An online toy brand needs a battery-driven walking robot kit: a small two-legged armoured mech that a child of eight or older builds alone and then sets walking across a table. It should have a pilot under an opening canopy, arms that stay where they are posed, and weapons that plug on.

The kit travels by parcel as loose pieces, and most returns in this class are for toys that were built but will not walk. The timing of the walk must therefore not depend on the builder's care. The builder has one small cross-head screwdriver, and uses no glue or solder. The only control is an on-off switch. Children will hold a foot while it runs, and push and twist the legs.

The maker is a plastics moulder with a small assembly bench. Its moulds may have one moving side core each, at most.

| Need | Target or limit |
|---|---|
| Volume | 100,000 kits a year |
| Factory cost, without cells | 5 US dollars at most |
| Supply | two AAA cells (IEC LR03), 3 V |
| Battery door | opened with a tool, its screw captive (EN IEC 62115) |
| Height while walking, arms forward, canopy shut | 160 mm at most |
| Width | 120 mm at most |
| Mass with cells | 200 g at most |
| Walking speed, level table, fresh cells | 1 m a minute at least |
| Hand push on a foot, from any side | 20 N without breakage |

## Design

## What a step asks

At the mass limit the toy weighs 2 N, and for half of every stride one foot carries all of it. There is no control, so the toy must stand on either foot by its shape alone. The hard load is the child: 20 N on a foot, about 48 mm below the hip, is ten times the weight.

## One motor, two cranks

Two motors could drive the legs separately, but then something must keep them in step, and the cost aim leaves no room for that. One motor turns one shaft across the body, with a crank disc on each end. Each leg hangs on a pin 6.4 mm off centre, and the two pins stand half a turn apart.

A leg on one pin would swing freely, so it needs a second guide behind. A fixed rear pin in a slot is the cheapest. At 21.2 mm from the crank it would rock the trunk by about 6.4/21.2, or 17 degrees each way. I let the rear post turn too, 3 mm off centre and 21 degrees behind the crank. The difference between the two motions is then 3.8 mm, and the rock falls to 10 degrees. This costs a second large gear, the same moulding as the first, and an idler, without which the two shafts would turn opposite ways.

## Standing on one foot

The gearbox and its discs are 31 mm across, so the legs cannot come closer than about 48 mm between their seams. The weight stays near the middle plane, 24 mm inside the planted leg. Shifting it sideways at each step would take another mechanism. Instead, each foot has two crossbars that reach past the middle, by 12 mm in front and 4.5 mm behind. Outward they need only 26.5 and 25 mm, which keeps the width down.

The bars now overlap, by 24 mm in front and 9 mm behind, so one foot must step over the other. The rear bars pass closest; their backs are sloped there, and I estimate 1.4 mm of clearance. A 1.6 mm pad under each inner tip tilts the planted foot outward by about 1.6 degrees. This takes up the hip's play, which is 0.15 mm over a 9 mm sleeve, or 1 degree.

## From 8,600 rpm to a walk

Lifting 2 N over a 6.4 mm crank takes 13 mN m; with friction I allow 20. A 130-size motor gives 0.7 mN m at 8,600 rpm. A worm on a 20-tooth wheel and one spur stage of 3.8 make 76:1, which gives only 0.7 × 76 × 0.33 = 18 mN m. A further stage of 2.6 brings the ratio to 198:1. At 30 % efficiency the crank then has 41 mN m at 44 rpm. Each turn carries the trunk 4 × 6.4 = 26 mm, so it walks 1.1 m a minute.

The worm's lead angle is 5.7 degrees, so greased plastic should hold the pose with the power off. It also means that a pushed foot loads the teeth instead of turning the motor.

Metal gears would be stronger, but the cost aim rules them out where plastic will do. Stalled, the motor gives 0.14 N m at the crank, or 14.4 N on teeth of module 0.5 and 4 mm width: 14.4/(4 × 0.5 × 0.33) = 22 MPa. In every mesh nylon runs on acetal, which wears less than a plastic on itself. The small gears turn on 2 mm steel pins. The two large ones are moulded with their shafts and run on 6 mm journals in the case.

## Side loads at the hip

A 20 N push sideways at the foot puts 0.96 N m on the crank pin. At its root the pin is 5.4 mm across with a screw hole, and sees about 60 MPa. That is close to what acetal bears. At the end of the front bar, 36.5 mm ahead of the pin, the same push also twists the leg: 20 × √(48² + 36.5²) gives 1.2 N m, or about 76 MPa, which is too much. The pin must be thicker, with a rounded root; the model has neither yet. The disc's hub runs in a sleeve of the case, and its back comes to rest on the case when the leg is wrenched. The shaft does not take the bending alone, but this does not relieve the pin.

## Cells, wires and a legal door

A battery box on the back would shift 23 g toward the heel and need its own door. The cells lie side by side on the lower hull, and the cockpit deck is the door. Two tabs hold its front and one screw its rear. The screw's 2 mm thread is wound once through a 1.6 mm hole, and then its 1.4 mm waist turns there, so that it cannot fall out.

All wiring is carried by the lower hull and the gearbox; none enters a limb or is fixed to the upper hull. Most leads run in the 4 mm under the cells. They come with their contacts soldered on, and the contacts push into grooves. One plug and socket joins the circuit. A resettable fuse that trips at 1.3 A is meant for a stalled motor, which draws an estimated 1.4 A; that margin is thin and must be tested. With weaker cells a held foot may never trip it while the motor goes on heating, so before release it must give way to one that trips lower yet still carries the walk. Some cells will be too weak to trip even that one, so the stalled motor must be shown to stay within the temperature limits of EN IEC 62115 on fresh and weak cells alike.

The lower fuse is still to be found. The next size down holds 0.5 A and trips at 1 A, but has about 0.5 to 1.2 ohm of its own, where the present one has 0.2. A stall at 1.4 A means 3/1.4 = 2.1 ohm in the whole circuit. With the smaller fuse that becomes 2.4 to 3.1 ohm, and the stall draws 1.25 to 0.97 A, which may not trip it even on fresh cells. At the walk's 0.4 A it also takes up to 0.4 V more from the motor. The choice needs the walking and stalled currents of a first toy, measured with each fuse in the circuit.

## Arms that stay put

A pivot with two springy bows clicks round in a ring trapped between the hull halves, with 16 notches a turn. A click takes about 30 mN m, several times what the arm's weight asks. A friction joint would need fewer details, but it loosens with wear.

## Moulds that only open and shut

At 100,000 a year everything plastic is injection moulded: ABS for shells, tinted polystyrene for canopy and lens, acetal and nylon for what runs. There are 37 different mouldings, five of them used twice. Hull, gearbox, limbs and weapons are halves parted on their seams, with walls of about 1.2 mm and drafted sides, so most moulds need no side core and none needs more than one. Pegs go into holes with crush ribs, which forgive small differences in size. The contacts are stamped brass, plated with nickel, with coiled springs at the minus poles. Motor, switch, fuse, plug, steel pins and all 26 screws are bought.

## Who assembles what

The bench builds the gearbox, because that is where the timing lies. A pin through each large gear sets the rear shaft's lag until the idler is in. Each shaft end has one flat, and the two flats look opposite ways. Discs and eccentrics fit one way only, and set themselves half a turn apart.

The builder screws on the lower hull, pushes in the contacts, joins the plug, lays in the arms and closes the upper hull with five screws. Each leg closes round its foot and hangs on pin and post. The feet are handed, and a swapped pair would probably topple; a mark would still rely on the builder's care. Each foot therefore has a blade on the inner side of its spine, and each leg a rib in its outer shell. In the wrong leg the blade meets the rib. The foot then stops 3.5 mm short, clear of the ankle's boss, and the leg cannot close. Its two pivot screws tighten on the pin ends, so they cannot clamp the leg. The thigh armour then hides them, and pulls off again for service.

## Check against the brief

- **Cost:** not costed. One motor, plastic gears, shared mouldings and simple moulds serve it. Bought parts, moulding, bench time and a share of the moulds must still be added up against the 5 dollars.
- **Volume:** not shown. Moulding and stamping suit 100,000 a year, but the moulds' output and the bench's time for each kit have to be worked out.
- **Supply:** met, two AAA cells in series.
- **Battery door:** met in layout; the standard's own tests remain.
- **Height:** met. It is 134 mm with both feet down. In mid-step the raised rifle's muzzle is highest: 127, plus 6.4 from the crank and 76 × sin 10° = 13 from the rock, or about 146 mm.
- **Width:** met, 105 mm from the cannon to the opposite foot.
- **Mass:** met on estimate. The budget is 155 g, and as drawn it may reach 175 g.
- **Speed:** to be tested; 1.1 m a minute by calculation.
- **20 N on a foot:** missed by calculation. A sideways push at the end of the front bar overloads the crank pin, which must be thickened and then tested. Other pushes put an estimated 38 MPa in the teeth, and there is no slip clutch; I left it out for cost. Should teeth break in the test, they must be wider or the clutch must go in.
- **Timing free of the builder:** met. The bench sets the drive, and each ankle is keyed to take only its own foot.
- **A foot held while it runs:** missed on weaker cells, where the motor may go on heating. The model still has the fuse that trips at 1.3 A.
- **One screwdriver, no glue or solder:** met in layout; all screws have a cross recess, and the rest pushes together. At 25 N a peg, an arm's three pegs ask 75 N, which children of eight must try.
- **Canopy and weapons:** met; the canopy swings on a steel pin, and rifle and cannon plug on with pegs.

With both arms overhead and loose hips, the toy may still fall on a floor that grips. The first mouldings must show whether it does; if so, the inner bars must reach further or the hips fit closer.

design.py (build123d, millimetres) builds the pieces and their assembly, and ends with product, the parts list, where each made piece names the folder of its shop programs. Its other words: bodies: what moves as one, the first standing still; joins: how the copies of a body hold; joints: a tree, each at 0 in the pose drawn; holds_by: the pair that keeps a setting, or hand, or load; flexible: thin and springy; stops: copies that meet at the end of a range; loops: pins that close a linkage; couples: gears, screws, belts and cables; cables: drawn only; order: each copy with the way it comes from, and how far; show: about six seconds of the product at work; along: threaded on before the wire is fixed; bends: pressed aside as the other moves; yearly: how many are made in a year; spec: the ratings, loads, sizes and flows of such a product; drives: what moves each axis; tools: tool points with their payload; balances: it walks, flies, swims or balances. Part 1 of 3:

FILE: design.py
"""Walking mech kit: a biped toy of moulded shells, driven by one motor on two AAA cells."""

import math
from functools import cache

from build123d import *


# Every moulding is built as it lies in its mould, which opens along z; a shell has its seam on z = 0 and its outside toward +z.
# Outlines are corners (x, y) or (x, y, radius). Rows are sections across y: (y, x0, x1, height, corner at x0, corner at x1).
WALL = 1.2
DRAFT = 1.2
CORE_DRAFT = 0.7  # on bosses, bores and ribs
PLAY = 0.2  # across a running or slip fit between two mouldings
CRUSH, RIB_H = 0.1, 0.22  # crush ribs, knurls and barbs bite so deep on each side, and stand so high
PEG_D, PEG_L, PEG_BOSS_D = 2, 2.8, 4.4
SCREW_D, PILOT_D, CLEAR_D = 2, 1.6, 2.2  # thread-forming screws
SHORT_SCREW_L, MEDIUM_SCREW_L, LONG_SCREW_L = 6, 8, 12
POCKET_D, TOWER_D, BOSS_D = 4.2, 6.4, 4.2  # room for a head, the tower round it, the boss for the thread
SPIGOT_L = 0.8  # on bosses, to line two halves up
PIVOT_SCREW_D, PIVOT_SCREW_L, PIVOT_PILOT_D, FLANGE_D = 2.3, 6, 1.85, 6.4
DOOR_SCREW_L, DOOR_THREAD_L, DOOR_WAIST_D = 10, 4.4, 1.4  # captive, as EN IEC 62115 asks of a battery door

# Stance
HIP = 48  # crank axis above the leg's datum
PITCH = 29.5  # the hull points so far down
LEG_X = 24  # seam of each leg from the middle
THROW = 6.4  # crank pin from the crank axis
REAR = (21, 3)  # rear shaft behind and above the crank axis
# The rear posts turn almost in step with the crank pins. The trunk then rocks 10 degrees,
# and each foot rises before it swings, so that its heel leaves the floor and its rear bar steps over the other
REAR_THROW, REAR_LAG = 3, 21
CRANK_IN_HULL = (44.5, -45.1)  # crank axis behind the nose and below the hull's seam
SHOULDER_Y = 76  # behind the nose, on the seam
ARM_X = 37
ARM_RAISE = 20  # forearms above level

# Gearbox: x runs back along the hull, y up toward it, from the crank axis
GEARBOX_TOP = 39.4
WAIST = [(8.8, -25.5, 3.5, 12, 9, 13), (GEARBOX_TOP + 1, -19, 37.6, 12, 9, 13)]
WAIST_NOTCH = [(-11.4, 8.6), (-15, 15.1), (-23, 22), (-32, 22), (-32, 4), (-11.4, 4)]
WAIST_PLATE = [(-11, 40), (-11.5, 34), (-3.2, 22.2, 2), (3.5, 21.9, 2), (14.5, 40)]
COLLAR_D, COLLAR_H, DISC_RECESS_D, RECESS_FLOOR = 27, 15.4, 24.7, 12.6
BARREL_STEPS = [(30, 9.8, 0.5), (27.4, 13.6, 2), (20, 15.2, 0.4)]  # across, high, edge
REAR_RECESS_D = 15.6
BRIDGE = [(2.5, 16.5), (24.6, 6.6), (15.5, -18.8), (-3.6, -13)]
BRIDGE_H = 9.4
WEDGE = [(3, 13.5), (12.5, 19.4), (21.1, 8.7), (18, 3)]
NECK = [(9.5, 15.7), (16.5, 22), (23.5, 15.2), (19, 5)]
GROIN = [(-20.5, 6.8), (-22.2, -1.6), (-13, -9.4), (-2.7, -9.6), (-4, 14), (-14.2, 12)]
GROIN_H = 8.3
GROIN_PADS = [([(-24.6, 2), (-23.6, -2.6), (-17.5, -7.8), (-14, -4)], 7.2), ([(-24, -0.5), (-24, -4.4), (-13.5, -11.2), (-10, -6)], 4.4)]
BELLY_AT, BELLY_D, BELLY_H = (-1.4, -0.2), 29.4, 7.4
WORM_CASE = [(-24.5, 8), (-22.3, 11.2), (-19.9, 12.2), (-23.6, 21), (-19, 24.5), (-12, 24), (-6, 12), (-13, -1), (-23.5, -1)]
WORM_CASE_H = 6
PASSAGE, PASSAGE_H = [(-9, 6), (-1, 6), (-1, 14.4), (-12.8, 14.4), (-11.2, 10.6), (-9, 10.2)], 10.2  # from the motor's room to the crank's
JUNCTION_AT = (2.6, 12.9)  # cored out, where the rooms of waist, crank and bridge meet
HEX_AT, HEX_R, HEX_TURN, HEX_H = (-24.9, 5.9), 5.2, -15.5, 8.7
TONGUE_AT, TONGUE_TURN = (-24.2, 9.6), -48
TONGUE = [(0, -10.2, 2, 7.4, 8.5, 1), (3.2, -9.2, 2, 7.4, 8, 1)]
DRUM_AT, DRUM_D, DRUM_H = (25.6, 12.6), 13.4, 8.7
KEEL_AT, KEEL_D, KEEL_H = (17, -24.9), 6.4, 6
GEARBOX_SCREWS = [(HEX_AT, 6.5, LONG_SCREW_L), (DRUM_AT, 6.5, LONG_SCREW_L), (KEEL_AT, 3.8, MEDIUM_SCREW_L), ((20, 35.3), 3.8, MEDIUM_SCREW_L)]  # place, seat, length
MOUNTS = {"left": (31.5, 0), "right": (-10, 5)}  # hull screws, along the top and out from the seam
MOUNT_BOSS_D, MOUNT_BOSS_H = 4.4, 3.6  # for the rear screw; it stands in a socket of the hull
MOUNT_LUG = (-16, -12.4, 4.2)  # from, to, half width; it stands in a window of the hull
BROW, BROW_H, BROW_DIMPLE = [(-21, 38.2), (-21.8, 34.4), (-18.9, 34), (-18.9, 38.2)], 4.4, (-20.2, 36.3)
LEAD_NOTCH = (-5.8, -2.8, 10.2)  # from, to, depth; in the right half, under the hull's slot
HUB_D, HUB_END = 8.8, 9  # acetal hubs and journals in greased bores, at 50 rpm and 0.1 MPa

# Front guard: x runs down its face, y back from it
GUARD_AT, GUARD_TURN = (-21.5, 11.8), -67  # its lower edge on the gearbox, and the way it lies
GUARD = [(0, -14, 0, 12.7, 8, 0.4), (3.2, -16.4, 0, 12.7, 9, 0.4), (5.9, -15.5, -0.5, 12.7, 8.5, 0.4)]
GUARD_CHEEK = [(-0.7, 4.8), (-1, 7.2), (-9, 7.2), (-9, 4.8)]
GUARD_ROOM = [(1.4, -13.6, 5), (5.4, -14.2, 5)]  # y, upper end, corner
GUARD_SEAT, GUARD_SEAT_H = [(0.2, 1), (0.2, 4.8), (-0.8, 7.4), (-10, 7.4), (-11.2, 11), (-22, 7.2), (-22, 1)], 9.2
EAR_AT, EAR_D, EAR_H, EAR_SCREW_SEAT = (-10, 7.5), 7, 12.5, 10.4

# Gear train
MODULE, BACKLASH, PRESSURE_ANGLE = 0.5, 0.14, 20
WHEEL_TEETH, WHEEL_PINION, MIDDLE_TEETH, MIDDLE_PINION, CRANK_TEETH, IDLER_TEETH = 20, 10, 26, 10, 38, 14
SHIFT = 0.3  # modules: out on the pinions and the idler, in on the wheels that they mesh with
WORM_PITCH_D, WORM_FROM, WORM_TO, WORM_MESH = 5, 2.2, 10.2, 6.3  # along the motor's shaft
WORM_BORE_D = 1.96  # pressed over the shaft's knurl
WHEEL_FACE, UPPER_FACE, LOWER_FACE = (-1.1, 1.1), (1.5, 4.1), (-5.9, -1.9)  # the three planes of teeth; the crank gear passes behind the worm wheel's teeth, clear of both their end plays
IDLER_FACE = (1.3, 6)  # it is built teeth up, and fitted teeth down
AXLE_D, AXLE_L, AXLE_PLAY, GEAR_END, GEAR_HUB_D = 2, 16, 0.15, 6.2, 3.7
SHAFT_BODY_D, JOURNAL_D = 7.4, 6  # the body's ends are the shoulders between the halves of the case
SHAFT_END, SHAFT_D, SHAFT_FLAT, SHAFT_TAPER, SHAFT_GRIP = 13.4, 5.6, 2, 0.55, 0.08  # one flat on each end, so that a hub fits one way only
GEAR_WEB_D, GEAR_WEB_T = 15, 1.6
TIMING_R, TIMING_D = 6.3, 1.6  # a pin through each crank gear into the right half holds it in time until the idler is in
MOTOR_AT, MOTOR_SLANT = (-9.3, 19), 30  # the middle of its front face; the can rises to the rear
MOTOR_D, MOTOR_FLATS, MOTOR_L, MOTOR_CAP, MOTOR_TABS = 20.1, 15.1, 25, 5, 3  # 130-size motor
MOTOR_RIBS = [(-1.4, -0.25, 6, 3.3), (4, 5.2, 9.4, 0), (16, 17.2, 9.4, 0), (MOTOR_L + 0.25, MOTOR_L + 1.4, 4.6, 7.4)]  # from, to, half width, lowest
MOTOR_SHAFT_D, MOTOR_SHAFT_L, MOTOR_BOSS_D, MOTOR_BOSS_H, MOTOR_TAB_X = 2, 9, 6.1, 1.6, 6.6

# Crank disc and rear eccentric: z is the distance from the robot's middle
DISC_D, DISC_BACK, DISC_FACE, DISC_RIBS, DISC_SEAT = 24.2, 12.9, 15.7, 12, 14.7
DISC_POCKET, DISC_ARM_W = (11, 21.4, 14), 10  # in its back: from and to across, floor; an arm stays solid from hub to pin
ROUND_D, ROUND_FACE = 11, 15.2
PIN_D, PIN_END, HIP_PLAY = 5.2, 26.2, 0.15  # on this long pin a leg leans 1 degree at most
POST_D, POST_END = 4.4, 21

# Leg: x runs back from the crank pin, y up from the sole
LEG = [(-6.6, 48, 0.5), (-5.2, 53.6, 0.6), (10, 57.2, 60), (33.5, 59, 0.8), (33.5, 46.5, 1), (21, 37.4, 1), (14, 37.2), (15, 30), (15, 24), (11.5, 15), (9.4, 11),
       (9.4, 1), (-21.5, 1), (-21.5, 7.4, 2), (-18.5, 11.4, 3), (-9.4, 19, 4), (-6, 33.5), (-6, 37.5), (-4.9, 39), (-4.9, 46.5)]
LEG_INNER_H, LEG_OUTER_H, THIGH_H = 7, 6.5, 3.4
ARMOUR_SEAT = [(-12, 34.4), (-2.5, 34.6), (13, 37.1), (24, 36.6), (40, 36.6), (40, 65), (-12, 65)]
KNEECAP = [(20.4, -9.3, -4, 4.6, 0.5, 0.2), (21.2, -10.6, -4, 4.9, 1.2, 0.2), (31, -11.6, -3, 5.4, 2.9, 0.2), (33.4, -6.4, -3, 5.7, 0.3, 0.2)]
KNEE_AT, KNEE_D, KNEE_H, KNEE_DIMPLE_D = (9.6, 30.6), 11.4, 10, 5.2
CALF_OUTER = [(-6.8, 17.2), (5, 21.6), (9, 27.5), (16.6, 29.5), (19, 22.4), (13.4, 15.4), (13, 11)]
CALF_INNER = [(-6.2, 17.2), (4.5, 20.8), (9.2, 29.4), (15.8, 29.8), (18.6, 22.8), (13, 15), (12.8, 11.2)]
CALF_OUTER_H, CALF_INNER_H = 7.4, 8.6
TENDON = [(10, 36), (16.2, 36), (18.4, 31), (19, 24), (16, 17), (14.2, 13.4), (10, 13.4)]
TENDON_H, TENDON_RIBS = 4.2, [(16.4, 34.6), (17.3, 32.6), (18, 30.5), (18.3, 28.4)]
HEEL_PINS = [((18.2, 23), 5.2, 5.4), ((11, 8.6), 4.4, 6.6)]  # place, across, high
HEEL_TAB = [(12, 12.4), (17, 12.4), (17, 13.7), (12, 13.7)]
INSTEP_GROOVE = (19, 1.7, 0.4)  # up to, half width, deep
BELL_OUTER = [(3, -15.6, 10, 12.3, 13, 11), (7.5, -13.8, 9.9, 10.5, 12, 10), (12, -11, 9.6, 8.1, 10, 9), (16.5, -7.5, 9, 5.8, 8, 7)]
BELL_INNER = [(3, -13.6, 10, 11.5, 11, 11), (7.5, -13, 9.9, 10.9, 11, 10), (12, -10.6, 9.6, 8.9, 10, 9), (16.5, -7.5, 9, 6.3, 8, 7)]
HOOF_OUTER = [(0.8, -18, 11, 14.5, 13, 13), (3, -17.6, 10.8, 14.1, 13, 13), (5.2, -15.8, 10.4, 12.2, 12, 12)]
HOOF_INNER = [(0.8, -14.4, 10.8, 12.3, 11, 12), (3, -14.3, 10.7, 12.2, 11, 12), (5.2, -14, 10.5, 11.9, 11, 11.5)]
TOE_GROOVES = [-8.5, -4, 0.5, 4.5]
CLAW = [(0.7, -18.8, -12, 13.8, 4.6, 0.3), (4.4, -17, -12, 11.6, 3.6, 0.3)]
ANKLE_AT, THIGH_SCREW_AT, EYE_FACE = (-3, 11.5), (11.5, 42), 1.72  # the ankle screw squeezes the foot's eye between two shoulders
LEG_SCREWS = [(ANKLE_AT, 1.4, EYE_FACE, 3), (THIGH_SCREW_AT, 3, 3, 4.2)]  # place; past the seam: end of the boss, foot of the tower, seat
SPINE_CHANNEL, SPINE_CHANNEL_H = [(-26, -3), (16, -3), (16, 6.1), (9, 6.1), (0, 7.9), (-26, 7.9)], 4.6
HEEL_NOTCH = [(8.2, -3), (16, -3), (16, 5.3), (9.6, 5.3), (8.2, 3.9)]  # for the rear bar
PIVOT_RIM_D, ACCESS_D = 7.4, 7
SLOT_RUN_OUT = 3.2  # past the post's travel, at each end

# Thigh armour, in the leg's coordinates
ARMOUR = [(-6.5, 48, 0.5), (-5.1, 53.5, 0.6), (10, 57.1, 60), (33.4, 58.9, 0.8), (33.4, 46.5, 1), (21, 37.4, 1), (13, 37.6, 6), (-2.5, 35.1, 2), (-6.1, 35.1, 0.6), (-6.1, 37.6), (-5, 39), (-5, 46.5)]
ARMOUR_H, ARMOUR_PANEL_H = 3.4, 5.2
ARMOUR_PANEL = [(8, 40), (8.5, 51), (17, 54.8, 8), (30.8, 56), (30.8, 47), (20, 40.8, 4)]
ARMOUR_NOTCH = [(-8, 48), (1.4, 45.4), (1.4, 39.8), (-8, 37)]
ARMOUR_BLOCKS = [(4.6, 9, 39.6, 42.6, 4.7), (4.6, 9.4, 45.6, 48.8, 4.7), (26.6, 30.6, 48.8, 52.6, 5.8)]  # x0, x1, y0, y1, high
ARMOUR_PIT = (13, 17.6, 45, 48.6)
ARMOUR_HATCHES = [[(17.4, 54.6), (20, 50.2), (24, 50.6), (25.6, 55.4)], [(19.4, 41.8), (19.6, 45), (23.6, 47.6), (27.4, 45.8)]]
ARMOUR_PEGS = [(5.4, 42), (24.5, 44.6)]

# Foot: x outward, y back from the crank pin
SOLE = 0.6  # its underside, above the leg's datum
# A pad under each inner tip tilts the planted foot outward by 1.6 degrees, which takes up the play and give of its hip.
PAD_H, PAD_L = 1.6, 3.2
SPINE = [(-31, -4.2, 4.2, 6.4, 0.4, 0.4), (-22, -4.4, 4.4, 7.2, 0.4, 0.4), (0, -4.4, 4.4, 7.2, 0.4, 0.4), (9, -4.4, 4.4, 5.4, 0.4, 0.4), (17.5, -4.1, 4.1, 4.9, 0.8, 0.8), (22.5, -3.2, 3.2, 2.2, 0.8, 0.8)]
TOE = [(-44.4, -3, 3, 3.6, 0.4, 0.4), (-40.6, -3.7, 3.7, 8.8, 0.9, 0.9), (-33.4, -4.4, 4.4, 8.8, 0.9, 0.9), (-29.6, -4.6, 4.6, 6, 0.5, 0.5)]
FRONT_BAR_Y, REAR_BAR_Y = -36.5, 12.6
FRONT_BAR_OUT, FRONT_BAR_IN, REAR_BAR_OUT, REAR_BAR_IN = 26.5, 36, 25, 28.5
RAMP_X, RAMP_H, RAMP_ANGLE = (13, 17.5), 0.8, 22  # where the rear bars overlap, their backs slope up the way that the other foot passes
BAR_ROOT, BAR_NOSE = 4, 1  # where the taper starts; the bevel on the corners of each tip
FRONT_BAR, REAR_BAR = (4.4, 5, 2.8, 2.5), (4.2, 4.4, 2.5, 2.2)  # half width and height at the spine, and at the tips
BAR_COLLAR = (6.4, 5.2, 6.3)  # out to, half width, height
EYE_T, EYE_W, EYE_TOP = 3.6, 9, 15.4
# A blade on the inner side of the spine, and a rib in the leg's outer shell (in the leg's coordinates) that it meets if the foot is in the wrong leg
FOOT_KEY, KEY_STOP, KEY_STOP_FLOOR = (-4, -0.8, 3.2, 4.8, 12), (3.4, 4.6, 8.4, 12.4), 0.4

# Hull: x to the left, y back from the nose, z away from the seam
HULL_L = 90.5
HULL_PLAN = [(0, 0.4), (7, 1.9), (13, 7), (16.3, 15), (17.6, 25), (18.3, 42), (18.5, 65)]
UPPER_LEVELS = [(0, 0, 0), (8.5, 4.2, 1.8), (17.5, 11, 4.5)]  # height, nose set back, sides set in
LOWER_LEVELS = [(0, 0, 0), (4, 2, 0.6), (8, 7, 2.2)]
HULL_CROWN = [(-2, 3.6), (5, 8.9), (12, 11.8), (20, 13.8), (33, 15.8), (50, 16.9), (65, 16.5), (78, 14.7), (85, 11.6), (92, 6.8)]
CROWN_SAG, NOSE_BLEND = 3.4, 2.5  # the sag at 21 from the middle; the radius between top and sides
HULL_BELLY = [(-2, 3), (7, 5), (22, 6.6), (95, 6.6)]
BELLY_RECESS, BELLY_RECESS_Y, BELLY_RECESS_W = 5.7, (24.8, 82), 12.9
SIDE_PANEL_Y, SIDE_PANEL_T = 54, 0.5
SPONSONS = [[(7.2, 14.8, 3.8), (13, 17.7, 4.5), (20.4, 19.5, 4.9)], [(19.5, 20.1, 5.4), (27, 21.9, 5.9)], [(26, 22.6, 6.3), (38, 24.2, 6.8), (51, 25, 6.9)]]  # y, half width, height
SPONSON_NECK = [(49, 23.5, 5.5), (64, 23.5, 5.5)]
SPONSON_RINGS = [[(52.3, 25.1, 7), (53.9, 25.1, 7)], [(55.3, 25.1, 7), (56.9, 25.1, 7)]]
SPONSON_ROOM = [(8.5, 15.3, 3.9), (13.5, 17.7, 4.5), (20, 19.3, 4.8), (27, 21.8, 5.6), (38, 23.4, 5.5), (66, 23.4, 5.4)]
SPONSON_ROUND, SPONSON_LOWER = 7, 0.9
POD_PLAN = [(58.6, 18.5, 24), (60.2, 16.8, 25.5), (63.5, 15.8, 26.2), (69.5, 15.5, 26.3), (76.5, 15.5, 26.3), (83.5, 15.5, 26.3), (HULL_L + 0.2, 15.5, 26)]
POD_UPPER, POD_LOWER = [4.5, 8, 11.6, 14.8, 16.4, 16.2, 13.2], [3.6, 5, 6.1, 9.8, 11.9, 9.8, 6.2]
POD_DOOR = (14, 19.4, 62, 89.15, 4.2)  # the opening from the hull into each pod
EXHAUST_AT, EXHAUST_D, EXHAUST_LIP_D, EXHAUST_Y = (20.3, 9), 10.2, 12, (84, 94, 95.6)
FAIRING = [(12.4, 6, 8.6, 12.3, 0.5, 0.5), (19.6, 5, 12.2, 14.1, 0.6, 1.6)]
POD_GROOVE = (82.2, 83.2, 0.35)  # from, to, deep
TAIL, TAIL_H = (11.5, 95), 4.9  # half width and end of the switch housing
SEAT_W, SEAT_Y, SEAT_Z = 12.5, 20.2, 7  # the deck's seat
WELL_W, WELL_Y, WELL_Z = 10.9, (23, 72), -0.5  # takes two AAA cells, IEC LR03
HOLDER_L, SADDLE_Y, SADDLE_W = 3, (38, 58), 7.2  # the lower hull holds the contacts and carries the cells
BELLY_SLOTS = [(-13.4, -7.6, 32.6, 44.8), (10.2, 12.6, 36, 44)]  # the wide one passes the motor's leads, with their contact and plug
DECK_TAB_X, DECK_TAB_W, DECK_TAB_L, DECK_SCREW_Y = 7.5, 3.6, 1, 83.2
CRADLE_X = (21, 22.3)  # rib that holds a shoulder ring
HULL_SCREWS = [(0, 10.8), (18.7, 44), (-18.7, 44), (14.6, 85), (-14.6, 85)]  # a straight driver passes the crank discs
HULL_SCREW_SEAT, DECK_SCREW_SEAT = 2.4, 11.2
DOOR_BOSS_Z, DOOR_HOLLOW_D = (1.2, 5.4), 2.8  # the door's screw draws back into a hollow above its boss, and leaves the deck free to slide
DECK_RIM_Z = 13.6  # round that screw's head
LENS_W, LENS_Z, LENS_Y = 14.4, (-2.1, 3.3), (-1.2, 6.5)
LENS_FLANGE_T, LENS_TAB_W, LENS_TAB_Z = 1, 6.2, -4.2

# Cells, contacts and switch
CELL_D, CELL_L, CELL_X, CELL_PIP = 10.3, 44.3, 5.3, (3.7, 1.2)
CONTACT_T, CONTACT_H, CONTACT_GROOVE, CONTACT_RIB_H, CONTACT_DIVIDER = 0.46, 8.2, 0.6, 1.8, 0.5
BARB_Y = (1.6, 3, 3.2)  # foot, tip and back of the barb on each edge
CONTACT_TAB_X, CONTACT_TAB_W, CONTACT_TAB_L = 7.7, 3.2, 3.6
SPRING_D, SPRING_WIRE, SPRING_FREE, SPRING_COILS = 4.2, 0.4, 6.8, 4  # its end lies within the least flat of an LR03's minus pole, IEC 60086-2
SWITCH_L, SWITCH_W, SWITCH_H, SWITCH_Y = 12.7, 6.9, 8, 85.5
LEAD_D = 1
PLUG_AT, PLUG_D, PLUG_L, PLUG_TAIL, PLUG_PIN = (-14.6, 60), 3.4, 6, (2.2, 2), (1.5, 4.6)  # joins the two black leads; each half: body, then tail and pin, across and long
FUSE_D, FUSE_T, FUSE_PITCH, FUSE_WIRE, FUSE_LEAD_L, FUSE_X = 6.9, 3.1, 5.05, 0.5, 6, 9.6
SWITCH_PIN_Y = SWITCH_Y - 3.2  # the tips of its pins
FUSE_Y, FUSE_Z = SWITCH_PIN_Y + 0.3 - FUSE_PITCH / 2, 0.2 + FUSE_WIRE / 2  # one lead lies on the left pin
LEVER_X, LEVER_Y, LEVER_L, SWITCH_TRAVEL, SWITCH_PIN_PITCH = 4, 3, 4, 4, 4.7

# Deck, canopy and pilot, in the hull's coordinates
DECK_W = 12.3
DECK_CROWN = [(20.4, 13.6), (27, 14.8), (34, 15.7), (76, 15.6), (80, 13.6), (88.4, 10)]
DECK_PANEL_W, DECK_PANEL_Y = 5, 26.8
COAMING = [(-10.2, 31.4, 4), (10.2, 31.4, 4), (12.1, 44, 20), (12.1, 75), (-12.1, 75), (-12.1, 44, 20)]
COAMING_Z, SILL_Y, SILL_Z = 17.5, 60, 19.6
TUB_W, TUB_Y, TUB_Z = 9.6, (44, 73.4), 11.6
DASH = [(36, -6.5, 6.5, 18.2, 1, 1), (43.4, -8, 8, 21.4, 1.6, 1.6)]
BULKHEAD = [(73.6, -12.2, 12.2, 28.9, 4, 4), (79.4, -12.2, 12.2, 28.9, 4, 4)]
FIN, FIN_Z = [(11.2, 77), (9.2, 84.6), (7.3, 84.6), (7.3, 77)], 29.9
LOUVRES = [(80.9, 17), (80.4, 20.2), (79.9, 23.4), (79.4, 26.6)]
HINGE_Y, HINGE_Z, HINGE_D, HINGE_L, LUG_X, LUG_R, BARREL_R = 76.3, 31.3, 2, 18, (6.2, 9.4), 2.2, 2.05
CANOPY = [(33, 8.2, 19.4, 1.5), (41, 11, 24.5, 4.2), (49, 11.8, 28.2, 4.4), (57, 12.1, 30, 4.3), (65, 12.2, 30.4, 4), (73.3, 12.2, 30.2, 4)]  # y, half width, top, corner
CANOPY_WALL, CANOPY_BAND, CANOPY_MARK = 1.25, (42.4, 43.8), [(0, 35.4), (3.9, 40.6), (-3.9, 40.6)]
HINGE_KNURL_L = 2.4  # in the left lug
CANOPY_OPENS = 196.5  # past upright, until it lies on the fins
HELMET_Y, HELMET_Z, HELMET_D, NECK_D = 64.5, 24.4, 9, 5
PILOT_TORSO = [(53, -4.4, 4.4, 5.4, 2, 2), (60, -5.4, 5.4, 8.4, 2.6, 2.6), (66, -5.6, 5.6, 8.8, 2.6, 2.6), (70.5, -4.8, 4.8, 7, 2.4, 2.4)]
PILOT_ARM = [(51, 5.2, 7.6, 5.6, 1.1, 1.1), (59, 4.8, 8, 5, 1.4, 1.4), (65, 4.6, 8.2, 8, 1.6, 1.6), (68.6, 4.4, 7.6, 7, 1.4, 1.4)]
PILOT_LEG = [(45.4, 0.7, 3.7, 4, 1.3, 1.3), (49.5, 0.7, 4, 7, 1.5, 1.5), (55, 0.7, 4, 4.6, 1.5, 1.5)]
PILOT_PEGS = [(0, 57), (0, 68)]

# Shoulder detent: z is the distance from the robot's middle
RING_D, RING_BORE_D, RING_Z, RING_TAB = 18, 14, (20.3, 23.3, 24.7), (11.4, 1.6)  # z: mouth, floor, back; tab: out to, wide
CLICKS, CLICK_DEPTH, CLICK_R, CLICK_PRELOAD = 16, 0.15, 1, 0.08  # 0.03 N m to the next click, seven times what an arm's weight asks
BOW_T, BOW_GAP, BOW_Z = 0.8, 0.95, (21.1, 23.1)  # the legs of each bow curl round the hub, so that a click asks only 30 MPa
STEM_D, STEM_SEAT, KEY_W, KEY_L = 6.6, 25.4, 4.4, 2.6
ARM_RANGES = {"left": (-236.6, 68), "right": (-235.6, 56)}  # no stop in the shoulder: an arm goes up and over until it meets the thigh

# Arm: x runs back from the shoulder axis, y up, with the forearm level
ARM_HUB_D, ARM_HUB_H = 11, 10.4
BALL_AT, BALL_R, BALL_H, BALL_BAND = (-1, 0), 10.2, 9.6, 1.1
PAULDRON = [(-15, -7.3, 0.5), (-18.2, 0, 9), (-15, 9, 14), (-4, 14.6, 22), (7, 15, 1.6), (9.8, 9.8, 0.5), (-2, 9, 16), (-10, 4, 10), (-11, -7.3, 0.5)]
PAULDRON_H, PAULDRON_TIP = 10.2, [(-7.6, 3.8), (2.4, 10.3)]  # height of its side at the tip, and where that reaches the full height
BADGE = [(-1, -18.4, -14, 2.8, 0.3, 0.3), (3, -18.2, -14, 4.3, 0.3, 0.3), (7, -16.6, -13, 5.8, 0.3, 0.3)]
ARM_BLOCKS = [(-7.2, 2.6, -11.5, -5.5, 7, 0.4), (-8.2, 3.6, -11.9, -6.5, 3, 0.3), (-6.2, 2.2, -20, -10, 3.6, 0.6),  # x0, x1, y0, y1, high, edge: upper arm
              (-11, -7.6, -31.8, -17.6, 8.6, 0.8), (-22, -10, -19, -15.4, 4.8, 0.8), (-26, -9.4, -34.5, -31, 4.4, 0.8), (-38, -33, -29, -20, 5, 0.5)]  # cuff, pads and wrist
RAM_X, RAM_W = (-5.6, -1.2), 2.6
RAMS = [[(y, x - more, x + RAM_W + more, 6 + more, 1.2 + more, 1.2 + more) for y in ends] for x in RAM_X for ends, more in (((-20, -11), 0), ((-19.6, -17.9), 0.4))]  # rods and their collars
ELBOW = [(-9, -19), (3.8, -19), (3.8, -25), (2.6, -26), (2.6, -31.5, 4.5), (-9, -31.5)]
ELBOW_RIB = [(-8, -18), (4.8, -18), (4.8, -26), (3.8, -32.8, 5), (-8, -32.8)]
ELBOW_H, ELBOW_DISC_AT = 7, (-3.2, -26.8)
FOREARM = [(-35.4, -18.6), (-22, -17.2), (-8.4, -17), (-8.4, -33), (-24, -33), (-34.6, -31.2)]
FOREARM_H = 7.8
FOREARM_PANEL = [(-33.4, -20.2), (-21.5, -19.2), (-21.5, -30.8), (-33, -29.6), (-33, -27.6), (-25, -26.4), (-25, -23), (-33.2, -21.8)]
SIDE_BOX = (-21, -10.4, -28.6, -19.6, 10.2, 1)
PALM = [(-46.4, -16.2, 0.6), (-36.2, -16.2, 2), (-36.2, -31.2, 2), (-46.4, -31.2, 0.6)]
PALM_H, FINGER_X, FINGER_H, FINGER_Y, FINGERS = 7.6, (-52.6, -44), 6.9, (-31, -16.6), 4
THUMB, THUMB_H = [(-48.4, -15.9, 1), (-38.6, -15.9, 2), (-39.6, -21.4, 2), (-47.4, -23.2, 1.4)], 9.4
TRIGGER_FINGER = (-56.4, -50, -19.5, -16.5, 6.4, 1.2)
ARM_PEGS = [(-6.4, 0), (-14.5, -25), (-47.6, -27.2)]

# Rifle, in the arm's coordinates
RIFLE_Y = -9.5
RIFLE = [(-21, 3), (-22, 3.5), (-30.4, 4.7), (-30.6, 4.3), (-32, 4.3), (-32.4, 5.3), (-38, 5.5), (-66, 5.5), (-75, 4.9), (-84, 3.7)]  # x, radius
RIFLE_BORE = [(-22.4, 2.2), (-33, 3.1), (-38, 3.9), (-63.6, 3.9), (-63.7, 2.6), (-64.9, 2.6), (-65.05, 4), (-66.45, 4), (-66.5, 3.5), (-68, 3.5), (-68.1, 3.9), (-75, 3.7), (-84.5, 2.5)]
RIFLE_GROOVES, RIFLE_GROOVE = [-38.6, -40.6, -42.6, -56.8, -59.2, -61.6, -64], (1, 0.5)  # wide, deep
RIFLE_RAIL = (-55, -34.6, 3, 5.4, 3.2, 0.4)  # along the foot of the handle
MUZZLE_SLOT = (-72.4, 1.7)  # ends at, wide
BLADE_T = 2.2
HANDLE = [(-35.8, 4.6), (-35.8, 6.5), (-41.4, 11, 1.5), (-58, 11, 2), (-62.3, 6.5), (-62.3, 4.6)]
HANDLE_WINDOW = [(-43.3, 4), (-43.3, 6.2), (-45.6, 8.9, 0.6), (-53, 8.9, 0.6), (-54.8, 6.2), (-54.8, 4)]
GRIP_X, GRIP_END, GUARD_Y = (-44.6, -38.2), -16.7, (-12.4, -10.5)
GRIP_PEG_L = 2.4
MAGAZINE = [(-56.8, -4.6), (-56.8, -10.5), (-53.2, -10.5), (-53.2, -13), (-55, -15.4, 1), (-64.4, -15.8, 1.5), (-64.4, -4.6)]
RIFLE_PEGS = [(-35.4, 0), (-52, 0)]
RIFLE_CORE = (-83.4, -66.4, 2.4, 3.45, 3.9)  # tip, shoulder, their radii, and that of its flange
RIFLE_FLANGE_T = 1.3

# Cannon, in the arm's coordinates
CANNON_Z = 11.8  # its seam from the arm's
CANNON_Y, BARREL_PITCH, POD_Y = -22.2, 5.8, -7.5
BARREL = [(-65, 2.1), (-64, 2.85), (-60.6, 2.85), (-60.2, 2.55), (-50, 2.55)]
CANNON_POD = [(-50.5, 3.3), (-49.5, 4.2), (-47.4, 4.2), (-47.2, 4.8), (-42.6, 4.8), (-42.4, 4.2), (-40.3, 4.2), (-39.3, 3.3)]
BREECH, BREECH_BAND = (-52.4, -37, 10, 3.9), (-46.6, -42.4, 10.6, 4.5)  # from, to, half height, high
BREECH_CAP = [(-50.4, -18.1, 4), (-41, -18.1), (-41, -27.1, 0.3), (-50.4, -27.1, 4)]
CANNON_PLATE, CANNON_BOX = (-38, -19.4, -29.2, -18), (-34.4, -23.4, -29, -18.8, 5.6, 0.9)
CANNON_PEGS = [(-32.5, -24), (-23.5, -24)]  # into the forearm
CANNON_DOWELS = [(-28, -23.6), (-41.4, -27.7)]  # between its halves
BORE_D, POD_BORE_D, CORE_X, CORE_T = 3, 4.6, (-47, -44), 1.6  # the red core's spine


# ---- Features that the mouldings share

CUT, KEEP = Mode.SUBTRACT, Mode.INTERSECT
THROUGH = 40


def slope(degrees):
    return math.tan(math.radians(degrees))


def polar(radius, degrees, origin=(0, 0)):
    return origin[0] + radius * math.cos(math.radians(degrees)), origin[1] + radius * math.sin(math.radians(degrees))


def bearing(start, end):
    return math.degrees(math.atan2(end[1] - start[1], end[0] - start[0]))


def box(x0, x1, y0, y1):
    return [(x0, y0), (x1, y0), (x1, y1), (x0, y1)]


def outline(corners, inset=0.0, z=0.0):
    """The closed wire through the corners, moved in by inset."""
    spots = [Vector(c[0], c[1], z) for c in corners]
    count = len(spots)
    hand = math.copysign(1, sum(spots[k - 1].cross(spots[k]).Z for k in range(count)))
    bends = []
    for k, corner in enumerate(corners):
        come, go = (spots[k] - spots[k - 1]).normalized(), (spots[(k + 1) % count] - spots[k]).normalized()
        turn = math.atan2(come.cross(go).Z, come.dot(go))
        inward = Vector(0, 0, hand).cross(come + go).normalized()
        tip = spots[k] + inward * (inset / math.cos(turn / 2))
        if len(corner) == 2:
            bends.append([tip])
            continue
        convex = math.copysign(1, turn * hand)
        radius = max(corner[2] - convex * inset, 0.2)
        reach = radius * abs(math.tan(turn / 2))
        bends.append([tip - come * reach, tip + inward * (convex * radius * (1 / math.cos(turn / 2) - 1)), tip + go * reach])
    edges = []
    for k, bend in enumerate(bends):
        edges += [Edge.make_three_point_arc(*bend)] if len(bend) == 3 else []
        edges.append(Edge.make_line(bend[-1], bends[(k + 1) % count][0]))
    return Wire(edges)


def ruled_loft(wires):
    """Straight from wire to wire, with true planes wherever a side is flat."""
    faces = []
    for face in Solid.make_loft(wires, ruled=True).faces():
        corners = [Vector(v) for v in face.vertices()]
        if face.geom_type == GeomType.BSPLINE and len(corners) == 4:
            corners = [face.position_at(*uv) for uv in ((0, 0), (1, 0), (1, 1), (0, 1))]
            normal = (corners[2] - corners[0]).cross(corners[3] - corners[1]).normalized()
            if all(abs((face.position_at(*uv) - corners[0]).dot(normal)) < 1e-8 for uv in ((1, 0), (0.5, 0), (0.5, 1), (0, 0.5), (1, 0.5))):
                face = Face(Wire.make_polygon(corners))
        faces.append(face)
    return Solid(Shell(faces)).fix()


def pad(corners, top, edge=0.0, inset=0.0, base=0.0, draft=DRAFT):
    """A drafted prism that narrows from base to top (either may be the higher), with a bevel of edge round its top."""
    way, high = math.copysign(1, top - base), abs(top - base)
    lean = (high - edge) * slope(draft)
    levels = [(inset, base), (inset + lean, top - way * edge)] + ([(inset + lean + edge, top)] if edge else [])
    return ruled_loft([outline(corners, *level) for level in levels])


def block(x0, x1, y0, y1, top, edge=0.0, **how):
    return pad(box(x0, x1, y0, y1), top, edge, **how)


def sunk(corners, floor, grow=0.0):
    """A prism that widens upward from floor: a recess in the outside, or a rib that hangs in the inside."""
    return pad(corners, floor + THROUGH, inset=-grow, base=floor, draft=-CORE_DRAFT)


def turned(profile, at=(0, 0)):
    """The profile (radius, z), revolved about an upright axis."""
    return Solid.revolve(Face(Wire.make_polygon([(at[0] + r, at[1], z) for r, z in profile])), 360, Axis((*at, 0), (0, 0, 1)))


def post(at, d, top, edge=0.0, base=0.0, draft=DRAFT):
    """A round pad."""
    way = math.copysign(1, top - base)
    r = d / 2 - (abs(top - base) - edge) * slope(draft)
    return turned([(0, base), (d / 2, base), (r, top - way * edge), *([(r - edge, top)] if edge else []), (0, top)], at)


def tower(at, d, floor=0.0):
    """A round that widens upward from floor: a boss that hangs in the inside, or a pocket in the outside."""
    return post(at, d, floor + THROUGH, base=floor, draft=-CORE_DRAFT)


def bore(at, d, z0, z1):
    return post(at, d, z1, base=z0, draft=0)


def pilot_hole(at, mouth, floor):
    """A deep hole for a thread-forming screw, with draft."""
    return post(at, PILOT_D + 0.06, floor, base=mouth, draft=CORE_DRAFT)


def peg(at, base=0.0, length=-PEG_L):
    return post(at, PEG_D, base + length, 0.3, base, draft=0)


def peg_hole(at, base=0.0, depth=PEG_L + 0.3, d=PEG_D, ribs=4):
    """The peg touches only sharp ribs, and crushes them. Their width, not the interference, sets the load: 25 N to press, 14 to 21 MPa in the boss."""
    tip = d / 2 - CRUSH
    root, step = tip + RIB_H, 360 / ribs
    half = math.degrees(RIB_H * slope(30) / root)
    corners = [polar(r, k * step + turn, at) for k in range(ribs) for r, turn in ((root, -half), (tip, 0), (root, half), (root, step / 2))]
    return pad(corners, base + depth, base=base, draft=0)


def section(y, x0, x1, high, r0, r1, shear, round_corners, base):
    """An arch across y, with drafted sides; shear leans it, so that a body's ends have draft too."""
    def spot(x, z):
        return Vector(x, y + shear * z, base + z)

    def side(x, r, way):
        knee = high - min(r, 0.88 * high)
        foot, start, end = spot(x, 0), spot(x + way * knee * slope(DRAFT), knee), spot(x + way * (high * slope(DRAFT) + r), high)
        tip = spot(x + way * high * slope(DRAFT), high)
        corner = Edge.make_bezier(start, start + (tip - start) * 0.56, end + (tip - end) * 0.56, end) if round_corners else Edge.make_line(start, end)
        return foot, end, [Edge.make_line(foot, start), corner]

    spare = min(1, (x1 - x0 - 2 * high * slope(DRAFT) - 0.1) / (r0 + r1))
    (a, b, left), (c, d, right) = side(x0, r0 * spare, 1), side(x1, r1 * spare, -1)
    return Wire([*left, Edge.make_line(b, d), *right[::-1], Edge.make_line(c, a)])


def swell(rows, inset=0.0, ends=None, round_corners=True, ruled=False, base=0.0):
    """A body along y through rows. inset gives the room inside it; ends moves its two ends in (by inset, if left out)."""
    first, last = ends or (inset, inset)
    wires = []
    for k, (y, x0, x1, high, r0, r1) in enumerate(rows):
        end = (k == 0) - (k == len(rows) - 1)
        y += {1: first, 0: 0, -1: -last}[end]
        wires.append(section(y, x0 + inset, x1 - inset, high - inset - base, max(r0 - 0.6 * inset, 0.2), max(r1 - 0.6 * inset, 0.2), end * slope(DRAFT), round_corners, base))
    return ruled_loft(wires) if ruled or len(rows) == 2 else Solid.make_loft(wires)


def ridge(rows, inset=0.0, ends=None, base=0.0):
    """A faceted body along y through rows."""
    return swell(rows, inset, ends, False, True, base)


def lying(profile, y=0.0, arc=180):
    """The profile (x, radius), revolved about a line along x in the parting; its ends are slightly domed, for draft."""
    (x0, r0), (x1, r1) = profile[0], profile[-1]
    way = math.copysign(slope(2 * DRAFT), x1 - x0)
    corners = [(x0 - way * r0, y, 0), *[(x, y + r, 0) for x, r in profile], (x1 + way * r1, y, 0)]
    return Solid.revolve(Face(Wire.make_polygon(corners)), arc, Axis((0, y, 0), (1, 0, 0)))


def across(corners, x0, x1):
    """The outline (y, z), drawn out along x."""
    return Solid.extrude(Face(outline(corners)).moved(Location(Plane.YZ.offset(x0))), (x1 - x0, 0, 0))


def rod(start, way, d, length):
    return Solid.make_cylinder(d / 2, length, Plane(start, z_dir=way))


def both(shape):
    """A feature and its twin on the other side of x = 0."""
    return [shape, shape.mirror(Plane.YZ)]


def other_hand(part):
    return mirror(part, Plane.YZ)


def spot(at, degrees=0.0):
    return Location((*at, 0), (0, 0, degrees))


# ---- Where the shafts lie, and how the teeth stand


def centres(*teeth):
    return MODULE * sum(teeth) / 2


def apex(a, to_a, b, to_b):
    """The point at these distances from a and b, on the left of the way from a to b."""
    span = math.dist(a, b)
    return polar(to_a, bearing(a, b) + math.degrees(math.acos((to_a**2 + span**2 - to_b**2) / (2 * to_a * span))), a)


def meshing(at, teeth, mate_at, mate_teeth, mate_turn):
    """The turn at which a gear's teeth lie in the gaps of its mate."""
    line = bearing(mate_at, at)
    return line + 180 + (180 + (line - mate_turn) * mate_teeth) / teeth


CRANK_AT = (0, 0)
REAR_AT = polar(math.hypot(*REAR), bearing(CRANK_AT, REAR) - PITCH)
WORM_AT = polar(-WORM_MESH, MOTOR_SLANT, MOTOR_AT)
WHEEL_AT = polar(WORM_PITCH_D / 2 + centres(WHEEL_TEETH), MOTOR_SLANT - 90, WORM_AT)
MIDDLE_AT = apex(CRANK_AT, centres(CRANK_TEETH, MIDDLE_PINION), WHEEL_AT, centres(WHEEL_PINION, MIDDLE_TEETH))
IDLER_AT = apex(CRANK_AT, centres(CRANK_TEETH, IDLER_TEETH), REAR_AT, centres(CRANK_TEETH, IDLER_TEETH))
GUARD_PLACE = spot(GUARD_AT, GUARD_TURN)
GUARD_SCREW_AT = polar(math.hypot(*EAR_AT), bearing((0, 0), EAR_AT) + GUARD_TURN, GUARD_AT)
AXLES = [WHEEL_AT, MIDDLE_AT, IDLER_AT]
CRANK_TURN = -PITCH  # the left pin points straight back
IDLER_TURN = meshing(IDLER_AT, IDLER_TEETH, CRANK_AT, CRANK_TEETH, CRANK_TURN)
MIDDLE_TURN = meshing(MIDDLE_AT, MIDDLE_PINION, CRANK_AT, CRANK_TEETH, CRANK_TURN)
WHEEL_TURN = meshing(WHEEL_AT, WHEEL_PINION, MIDDLE_AT, MIDDLE_TEETH, MIDDLE_TURN)
REAR_TURN = CRANK_TURN - REAR_LAG  # to the nearest tooth
REAR_TURN += math.remainder(meshing(REAR_AT, CRANK_TEETH, IDLER_AT, IDLER_TEETH, IDLER_TURN) - REAR_TURN, 360 / CRANK_TEETH)
WORM_LEAD = math.pi * MODULE
RATIO = WHEEL_TEETH * MIDDLE_TEETH / WHEEL_PINION * CRANK_TEETH / MIDDLE_PINION
# The slot in a leg passes through both places that the rear post takes when the soles are level.
POSTS = [polar(side * REAR_THROW, REAR_TURN + PITCH, REAR) for side in (1, -1)]
SLOT_ENDS = [(y - side * THROW, HIP + z) for side, (y, z) in zip((1, -1), POSTS)]
SLOT_SLANT = bearing(*SLOT_ENDS)
TIMING_HOLES = [polar(TIMING_R, turn + 90, at) for at, turn in ((CRANK_AT, CRANK_TURN), (REAR_AT, REAR_TURN))]


# ---- Gearbox


def waist(inset=0.0):
    with BuildPart() as body:
        add(swell(WAIST, 1.15 * inset, ends=(2 * inset, 0)))
        add(pad(WAIST_NOTCH, THROUGH, inset=-inset, draft=-DRAFT), mode=CUT)
    return body.part


def gearbox_top(inset=0.0):
    """All that lies beyond the face that bears on the hull."""
    return pad(box(-40, 50, GEARBOX_TOP - inset, 60), THROUGH, draft=-CORE_DRAFT)


def mount_hole(side):
    x, z = MOUNTS[side]
    return rod((x, GEARBOX_TOP - (WALL + 0.6 if side == "left" else 5.4), z), (0, 1, 0), PILOT_D, THROUGH)


def mount_boss(grow=0.0):
    r = MOUNT_BOSS_D / 2 + grow
    return spot((MOUNTS["left"][0], GEARBOX_TOP), 90) * lying([(-WALL - grow, r), (MOUNT_BOSS_H - 0.45, r), (MOUNT_BOSS_H - 0.15, r - 0.3)], arc=360)


def guard_seat(wall=0.0):
    return [GUARD_PLACE * sunk(GUARD_SEAT, GUARD_SEAT_H - wall, wall), tower(GUARD_SCREW_AT, EAR_D + 0.5 + 2 * wall, GUARD_SEAT_H - wall)]

@cache
def gearbox_skin():
    with BuildPart() as skin:
        add(waist())
        add([pad(WAIST_PLATE, 12.7, 0.5, base=6), pad(BROW, BROW_H, 0.2) - tower(BROW_DIMPLE, 1.2, BROW_H - 0.4)])
        add(post(CRANK_AT, COLLAR_D + 0.6, COLLAR_H))
        add([post(REAR_AT, *step) for step in BARREL_STEPS])
        add([pad(BRIDGE, BRIDGE_H, 0.3), pad(WEDGE, 7.6, 1.5), pad(NECK, 5, 1)])
        add([pad(GROIN, GROIN_H, 0.3), post(BELLY_AT, BELLY_D, BELLY_H, 0.3), pad(WORM_CASE, WORM_CASE_H)])
        add([pad(corners, top, 0.3) for corners, top in GROIN_PADS])
        add(post(WHEEL_AT, PEG_BOSS_D, AXLE_L / 2 + WALL, 0.3))  # over the end of the worm wheel's axle
        add(pad([polar(HEX_R, HEX_TURN + 60 * k, HEX_AT) for k in range(6)], HEX_H, 0.2))
        add(spot(TONGUE_AT, TONGUE_TURN) * swell(TONGUE))
        add([post(DRUM_AT, DRUM_D, DRUM_H, 0.4), post(KEEL_AT, KEEL_D, KEEL_H, 0.2)])
        add(spot(KEEL_AT, bearing(REAR_AT, KEEL_AT) + 90) * pad([(-5.5, 3.4), (-2.4, -1), (2.4, -1), (5.5, 3.4)], 1))  # web of the lowest boss
        add([tower(CRANK_AT, DISC_RECESS_D, RECESS_FLOOR), tower(REAR_AT, REAR_RECESS_D, RECESS_FLOOR), gearbox_top(), *guard_seat()], mode=CUT)
        add(block(*MOUNT_LUG[:2], GEARBOX_TOP - 0.5, GEARBOX_TOP + WALL, MOUNT_LUG[2], 0.3))
    return skin.part


@cache
def gearbox_room():
    motor = spot(MOTOR_AT, MOTOR_SLANT)
    with BuildPart() as room:
        add(waist(WALL))
        add(gearbox_top(WALL), mode=CUT)
        add([post(CRANK_AT, COLLAR_D - 2 * WALL + 0.4, RECESS_FLOOR - WALL), post(REAR_AT, BARREL_STEPS[1][0] - 2 * WALL, RECESS_FLOOR - WALL, 0.8)])
        add([post(REAR_AT, BARREL_STEPS[0][0] - 2 * WALL, BARREL_STEPS[0][1] - WALL), post(BELLY_AT, BELLY_D - 2 * WALL, BELLY_H - WALL)])
        add([pad(corners, top - WALL, inset=WALL) for corners, top in ((BRIDGE, BRIDGE_H), (GROIN, GROIN_H), (WORM_CASE, WORM_CASE_H), (WEDGE, 7), (NECK, 5))])
        add([pad(PASSAGE, PASSAGE_H), post(JUNCTION_AT, 4.4, BRIDGE_H - 1.7), post(MIDDLE_AT, MODULE * MIDDLE_TEETH + 1.5, UPPER_FACE[1] + 0.25)])
        add(post(DRUM_AT, DRUM_D - 2 * WALL, DRUM_H - WALL))
        add([*[tower(at, TOWER_D) for at, _, _ in GEARBOX_SCREWS], *guard_seat(WALL), tower(GUARD_SCREW_AT, BOSS_D + 0.4, 2.6)], mode=CUT)
        add([tower(at, d + PLAY + 2 * WALL, z) for at in (CRANK_AT, REAR_AT) for d, z in ((JOURNAL_D, GEAR_END + PLAY), (HUB_D, HUB_END - PLAY - WALL))], mode=CUT)
        add([tower(at, PEG_BOSS_D, GEAR_END + 0.2) for at in AXLES], mode=CUT)
        add([motor * sunk(box(x0, x1, -half, half), floor) for x0, x1, half, floor in MOTOR_RIBS], mode=CUT)
    return room.part


def motor_bed():
    """The room that the can takes, with draft on its flats."""
    with BuildPart() as bed:
        add(lying([(1, MOTOR_D / 2 + 0.03), (MOTOR_L - 1, MOTOR_D / 2 + 0.03)]))
        add(block(0, MOTOR_L, -MOTOR_FLATS / 2 - 0.1, MOTOR_FLATS / 2 + 0.1, 11, draft=CORE_DRAFT), mode=KEEP)
    return spot(MOTOR_AT, MOTOR_SLANT) * bed.part


def gearbox_half(side):
    x, z = MOUNTS[side]
    with BuildPart() as half:
        add(gearbox_skin())
        if side == "left":
            add(gearbox_room(), mode=CUT)
            add(mount_boss())
        else:
            bosses = [sunk(box(x - BOSS_D / 2, x + BOSS_D / 2, GEARBOX_TOP - 6.4, GEARBOX_TOP + 2), z - BOSS_D / 2), *[tower(at, TIMING_D + 2, GEAR_END + PLAY) for at in TIMING_HOLES]]
            add(gearbox_room() - bosses, mode=CUT)
            add([mount_boss(PLAY / 2), block(*LEAD_NOTCH[:2], GEARBOX_TOP - 2, GEARBOX_TOP + 1, LEAD_NOTCH[2]), *[bore(at, TIMING_D, GEAR_END, HUB_END + 1) for at in TIMING_HOLES]], mode=CUT)
        add([motor_bed(), mount_hole(side), pilot_hole(GUARD_SCREW_AT, GUARD_SEAT_H, 3.8)], mode=CUT)
        for at in (CRANK_AT, REAR_AT):
            add([bore(at, JOURNAL_D + PLAY, GEAR_END, HUB_END), tower(at, HUB_D + PLAY - 0.08, HUB_END - PLAY)], mode=CUT)
        add([bore(at, AXLE_D + 0.04, GEAR_END, AXLE_L / 2 + 0.1) for at in AXLES], mode=CUT)
        for at, seat, length in GEARBOX_SCREWS:
            if side == "left":
                add([tower(at, POCKET_D, seat), tower(at, CLEAR_D, -1)], mode=CUT)
            else:
                add([pilot_hole(at, 0, length - seat + 0.6), tower(at, POCKET_D, length - seat + 1.6)], mode=CUT)
        for at in (HEX_AT, DRUM_AT):
            if side == "left":
                add(post(at, BOSS_D, -SPIGOT_L, 0.2, draft=0) - tower(at, CLEAR_D, -1))
            else:
                add(bore(at, BOSS_D + PLAY, 0, SPIGOT_L), mode=CUT)
    return half.part


def make_gearbox_left():
    return gearbox_half("left")


def make_gearbox_right():
    return other_hand(gearbox_half("right"))


def guard_room():
    """Between the guard's cheeks; it is open to the rear and below."""
    half = GUARD_SEAT_H + 0.04
    wires = [outline([(x, -half, r), (0.5, -half), (0.5, half), (x, half, r)]).moved(Location(Plane.XZ.offset(-y))) for y, x, r in GUARD_ROOM]
    return ruled_loft(wires) + block(-18, 0.5, GUARD_ROOM[-1][0], THROUGH, half, base=-half, draft=0)


def make_front_guard():
    with BuildPart() as guard:
        add([swell(GUARD, ruled=True), pad(GUARD_CHEEK, GUARD[0][3], 0.4, base=GUARD_SEAT_H), post(EAR_AT, EAR_D, EAR_H, 0.3, GUARD_SEAT_H)])
        add([tower(EAR_AT, POCKET_D, EAR_SCREW_SEAT), bore(EAR_AT, CLEAR_D, 0, EAR_H)], mode=CUT)
        mirror(about=Plane.XY)
        add(guard_room(), mode=CUT)
    return guard.part


def toothed(teeth, z0, z1, shift=0.0):
    """Involute teeth, one of them on +x."""
    pitch = MODULE * teeth / 2
    base, tip, root = pitch * math.cos(math.radians(PRESSURE_ANGLE)), pitch + (0.95 + shift) * MODULE, pitch - (1.25 - shift) * MODULE
    thick = (WORM_LEAD - BACKLASH) / 2 + 2 * shift * MODULE * slope(PRESSURE_ANGLE)

    def half_width(r):
        involute = lambda angle: math.tan(angle) - angle
        return math.degrees(thick / (2 * pitch) + involute(math.radians(PRESSURE_ANGLE)) - involute(math.acos(min(base / r, 1))))

    low = max(base, root + 0.05)
    radii = [low, (low + tip) / 2, tip]
    edges = []
    for k in range(teeth):
        middle = 360 * k / teeth
        rise, fall = ([(*polar(r, middle + way * half_width(r)), z0) for r in radii] for way in (-1, 1))
        foot, heel, following = ((*polar(root, angle), z0) for angle in (middle - half_width(low), middle + half_width(low), middle + 360 / teeth - half_width(low)))
        edges += [Edge.make_line(foot, rise[0]), Edge.make_three_point_arc(*rise), Edge.make_line(rise[2], fall[2]), Edge.make_three_point_arc(*fall[::-1]), Edge.make_line(fall[0], heel), Edge.make_line(heel, following)]
    return Solid.extrude(Face(Wire(edges)), (0, 0, z1 - z0))


def loose_gear(*wheels):
    """Wheels (teeth, from, to, shift) on a hub that turns on a steel axle."""
    with BuildPart() as gear:
        add([toothed(*wheel) for wheel in wheels])
        add([post((0, 0), GEAR_HUB_D, way * GEAR_END, 0.2, wheels[0][1] + 0.5, CORE_DRAFT) for way in (1, -1)])
        add(bore((0, 0), AXLE_D + AXLE_PLAY, -GEAR_END, GEAR_END), mode=CUT)
    return gear.part


def make_worm_wheel():
    return loose_gear((WHEEL_TEETH, *WHEEL_FACE), (WHEEL_PINION, WHEEL_FACE[1], UPPER_FACE[1] + 0.2, SHIFT))


def make_middle_gear():
    """Built pinion up, and fitted pinion down."""
    low, high = UPPER_FACE
    return loose_gear((MIDDLE_TEETH, -high, -low, -SHIFT), (MIDDLE_PINION, -low, 0.1 - LOWER_FACE[0], SHIFT))


def make_idler():
    return loose_gear((IDLER_TEETH, *IDLER_FACE, SHIFT))


def shaft_end(less=0.0, edge=0.3):
    """The tapered end of a crank gear's shaft, or its socket in a hub; its flat looks toward +x."""
    grow = (SHAFT_END - HUB_END) * slope(SHAFT_TAPER) - less / 2
    return post((0, 0), SHAFT_D + 2 * grow, SHAFT_END, edge, HUB_END, SHAFT_TAPER) & block(-SHAFT_D, SHAFT_FLAT + grow, -SHAFT_D, SHAFT_D, SHAFT_END, base=HUB_END, draft=SHAFT_TAPER)


def make_crank_gear():
    """It runs on its own journals and shoulders; the flats on its two ends look opposite ways."""
    low, high = LOWER_FACE
    deep = (high - low - GEAR_WEB_T) / 2
    with BuildPart() as gear:
        add(toothed(CRANK_TEETH, low, high, -SHIFT))
        add([post((0, 0), GEAR_WEB_D, face + way * deep, base=face) for face, way in ((low, 1), (high, -1))], mode=CUT)
        for face, way in ((low + deep, -1), (high - deep, 1)):
            add(post((0, 0), SHAFT_BODY_D + 2 * (GEAR_END - way * face) * slope(CORE_DRAFT), way * GEAR_END, base=face, draft=CORE_DRAFT))
            add(bore((0, 0), JOURNAL_D, way * GEAR_END, way * HUB_END))
        add([shaft_end(), shaft_end().rotate(Axis.Y, 180)])
        add([pilot_hole((0, 0), way * SHAFT_END, way * GEAR_WEB_T / 2) for way in (1, -1)], mode=CUT)
        add(bore((0, TIMING_R), TIMING_D, low, high), mode=CUT)
    return gear.part


def make_worm():
    """Along x, from the motor's front face; at the wheel, which lies toward -y, its groove takes a tooth."""
    pitch, flank = WORM_PITCH_D / 2, slope(PRESSURE_ANGLE)
    root, tip = pitch - 1.2 * MODULE, pitch + 0.9 * MODULE
    half = lambda r: (WORM_LEAD + 2 * BACKLASH) / 4 + (r - pitch) * flank
    tooth = math.radians(math.remainder(WHEEL_TURN - MOTOR_SLANT - 90, 360 / WHEEL_TEETH)) * centres(WHEEL_TEETH)
    start = WORM_MESH + tooth + WORM_LEAD / 4 - 4 * WORM_LEAD
    groove = Face(Wire.make_polygon([(r, 0, start + way * half(r)) for r, way in ((root, -1), (tip + 0.1, -1), (tip + 0.1, 1), (root, 1))]))
    turn = Solid.sweep(groove, Wire([Edge.make_helix(WORM_LEAD, WORM_LEAD, pitch, (0, 0, start))]), is_frenet=True)
    with BuildPart() as worm:
        add(rod((WORM_FROM, 0, 0), (1, 0, 0), 2 * tip, WORM_TO - WORM_FROM).rotate(Axis.X, 37))
        for k in range(7):
            add(Rot(0, 90, 0) * Pos(0, 0, k * WORM_LEAD) * turn, mode=CUT)
        add(worm_bore(), mode=CUT)
    return worm.part


def worm_bore():
    return rod((MOTOR_SHAFT_L + 0.2, 0, 0), (-1, 0, 0), WORM_BORE_D, THROUGH)


def crank_pin(x, d, base, end):
    """It tapers like its hole in the leg."""
    return post((x, 0), d + 2 * (end - base) * slope(CORE_DRAFT), end, 0.3, base, CORE_DRAFT)


def pivot_pilot(x, end, floor):
    """The pivot screw tightens on the pin's end, so that the screw stays fast and the leg free."""
    return post((x, 0), PIVOT_PILOT_D + 0.06, floor, base=end, draft=CORE_DRAFT)


def hub():
    return post((0, 0), HUB_D, HUB_END, 0.3, DISC_BACK, CORE_DRAFT)
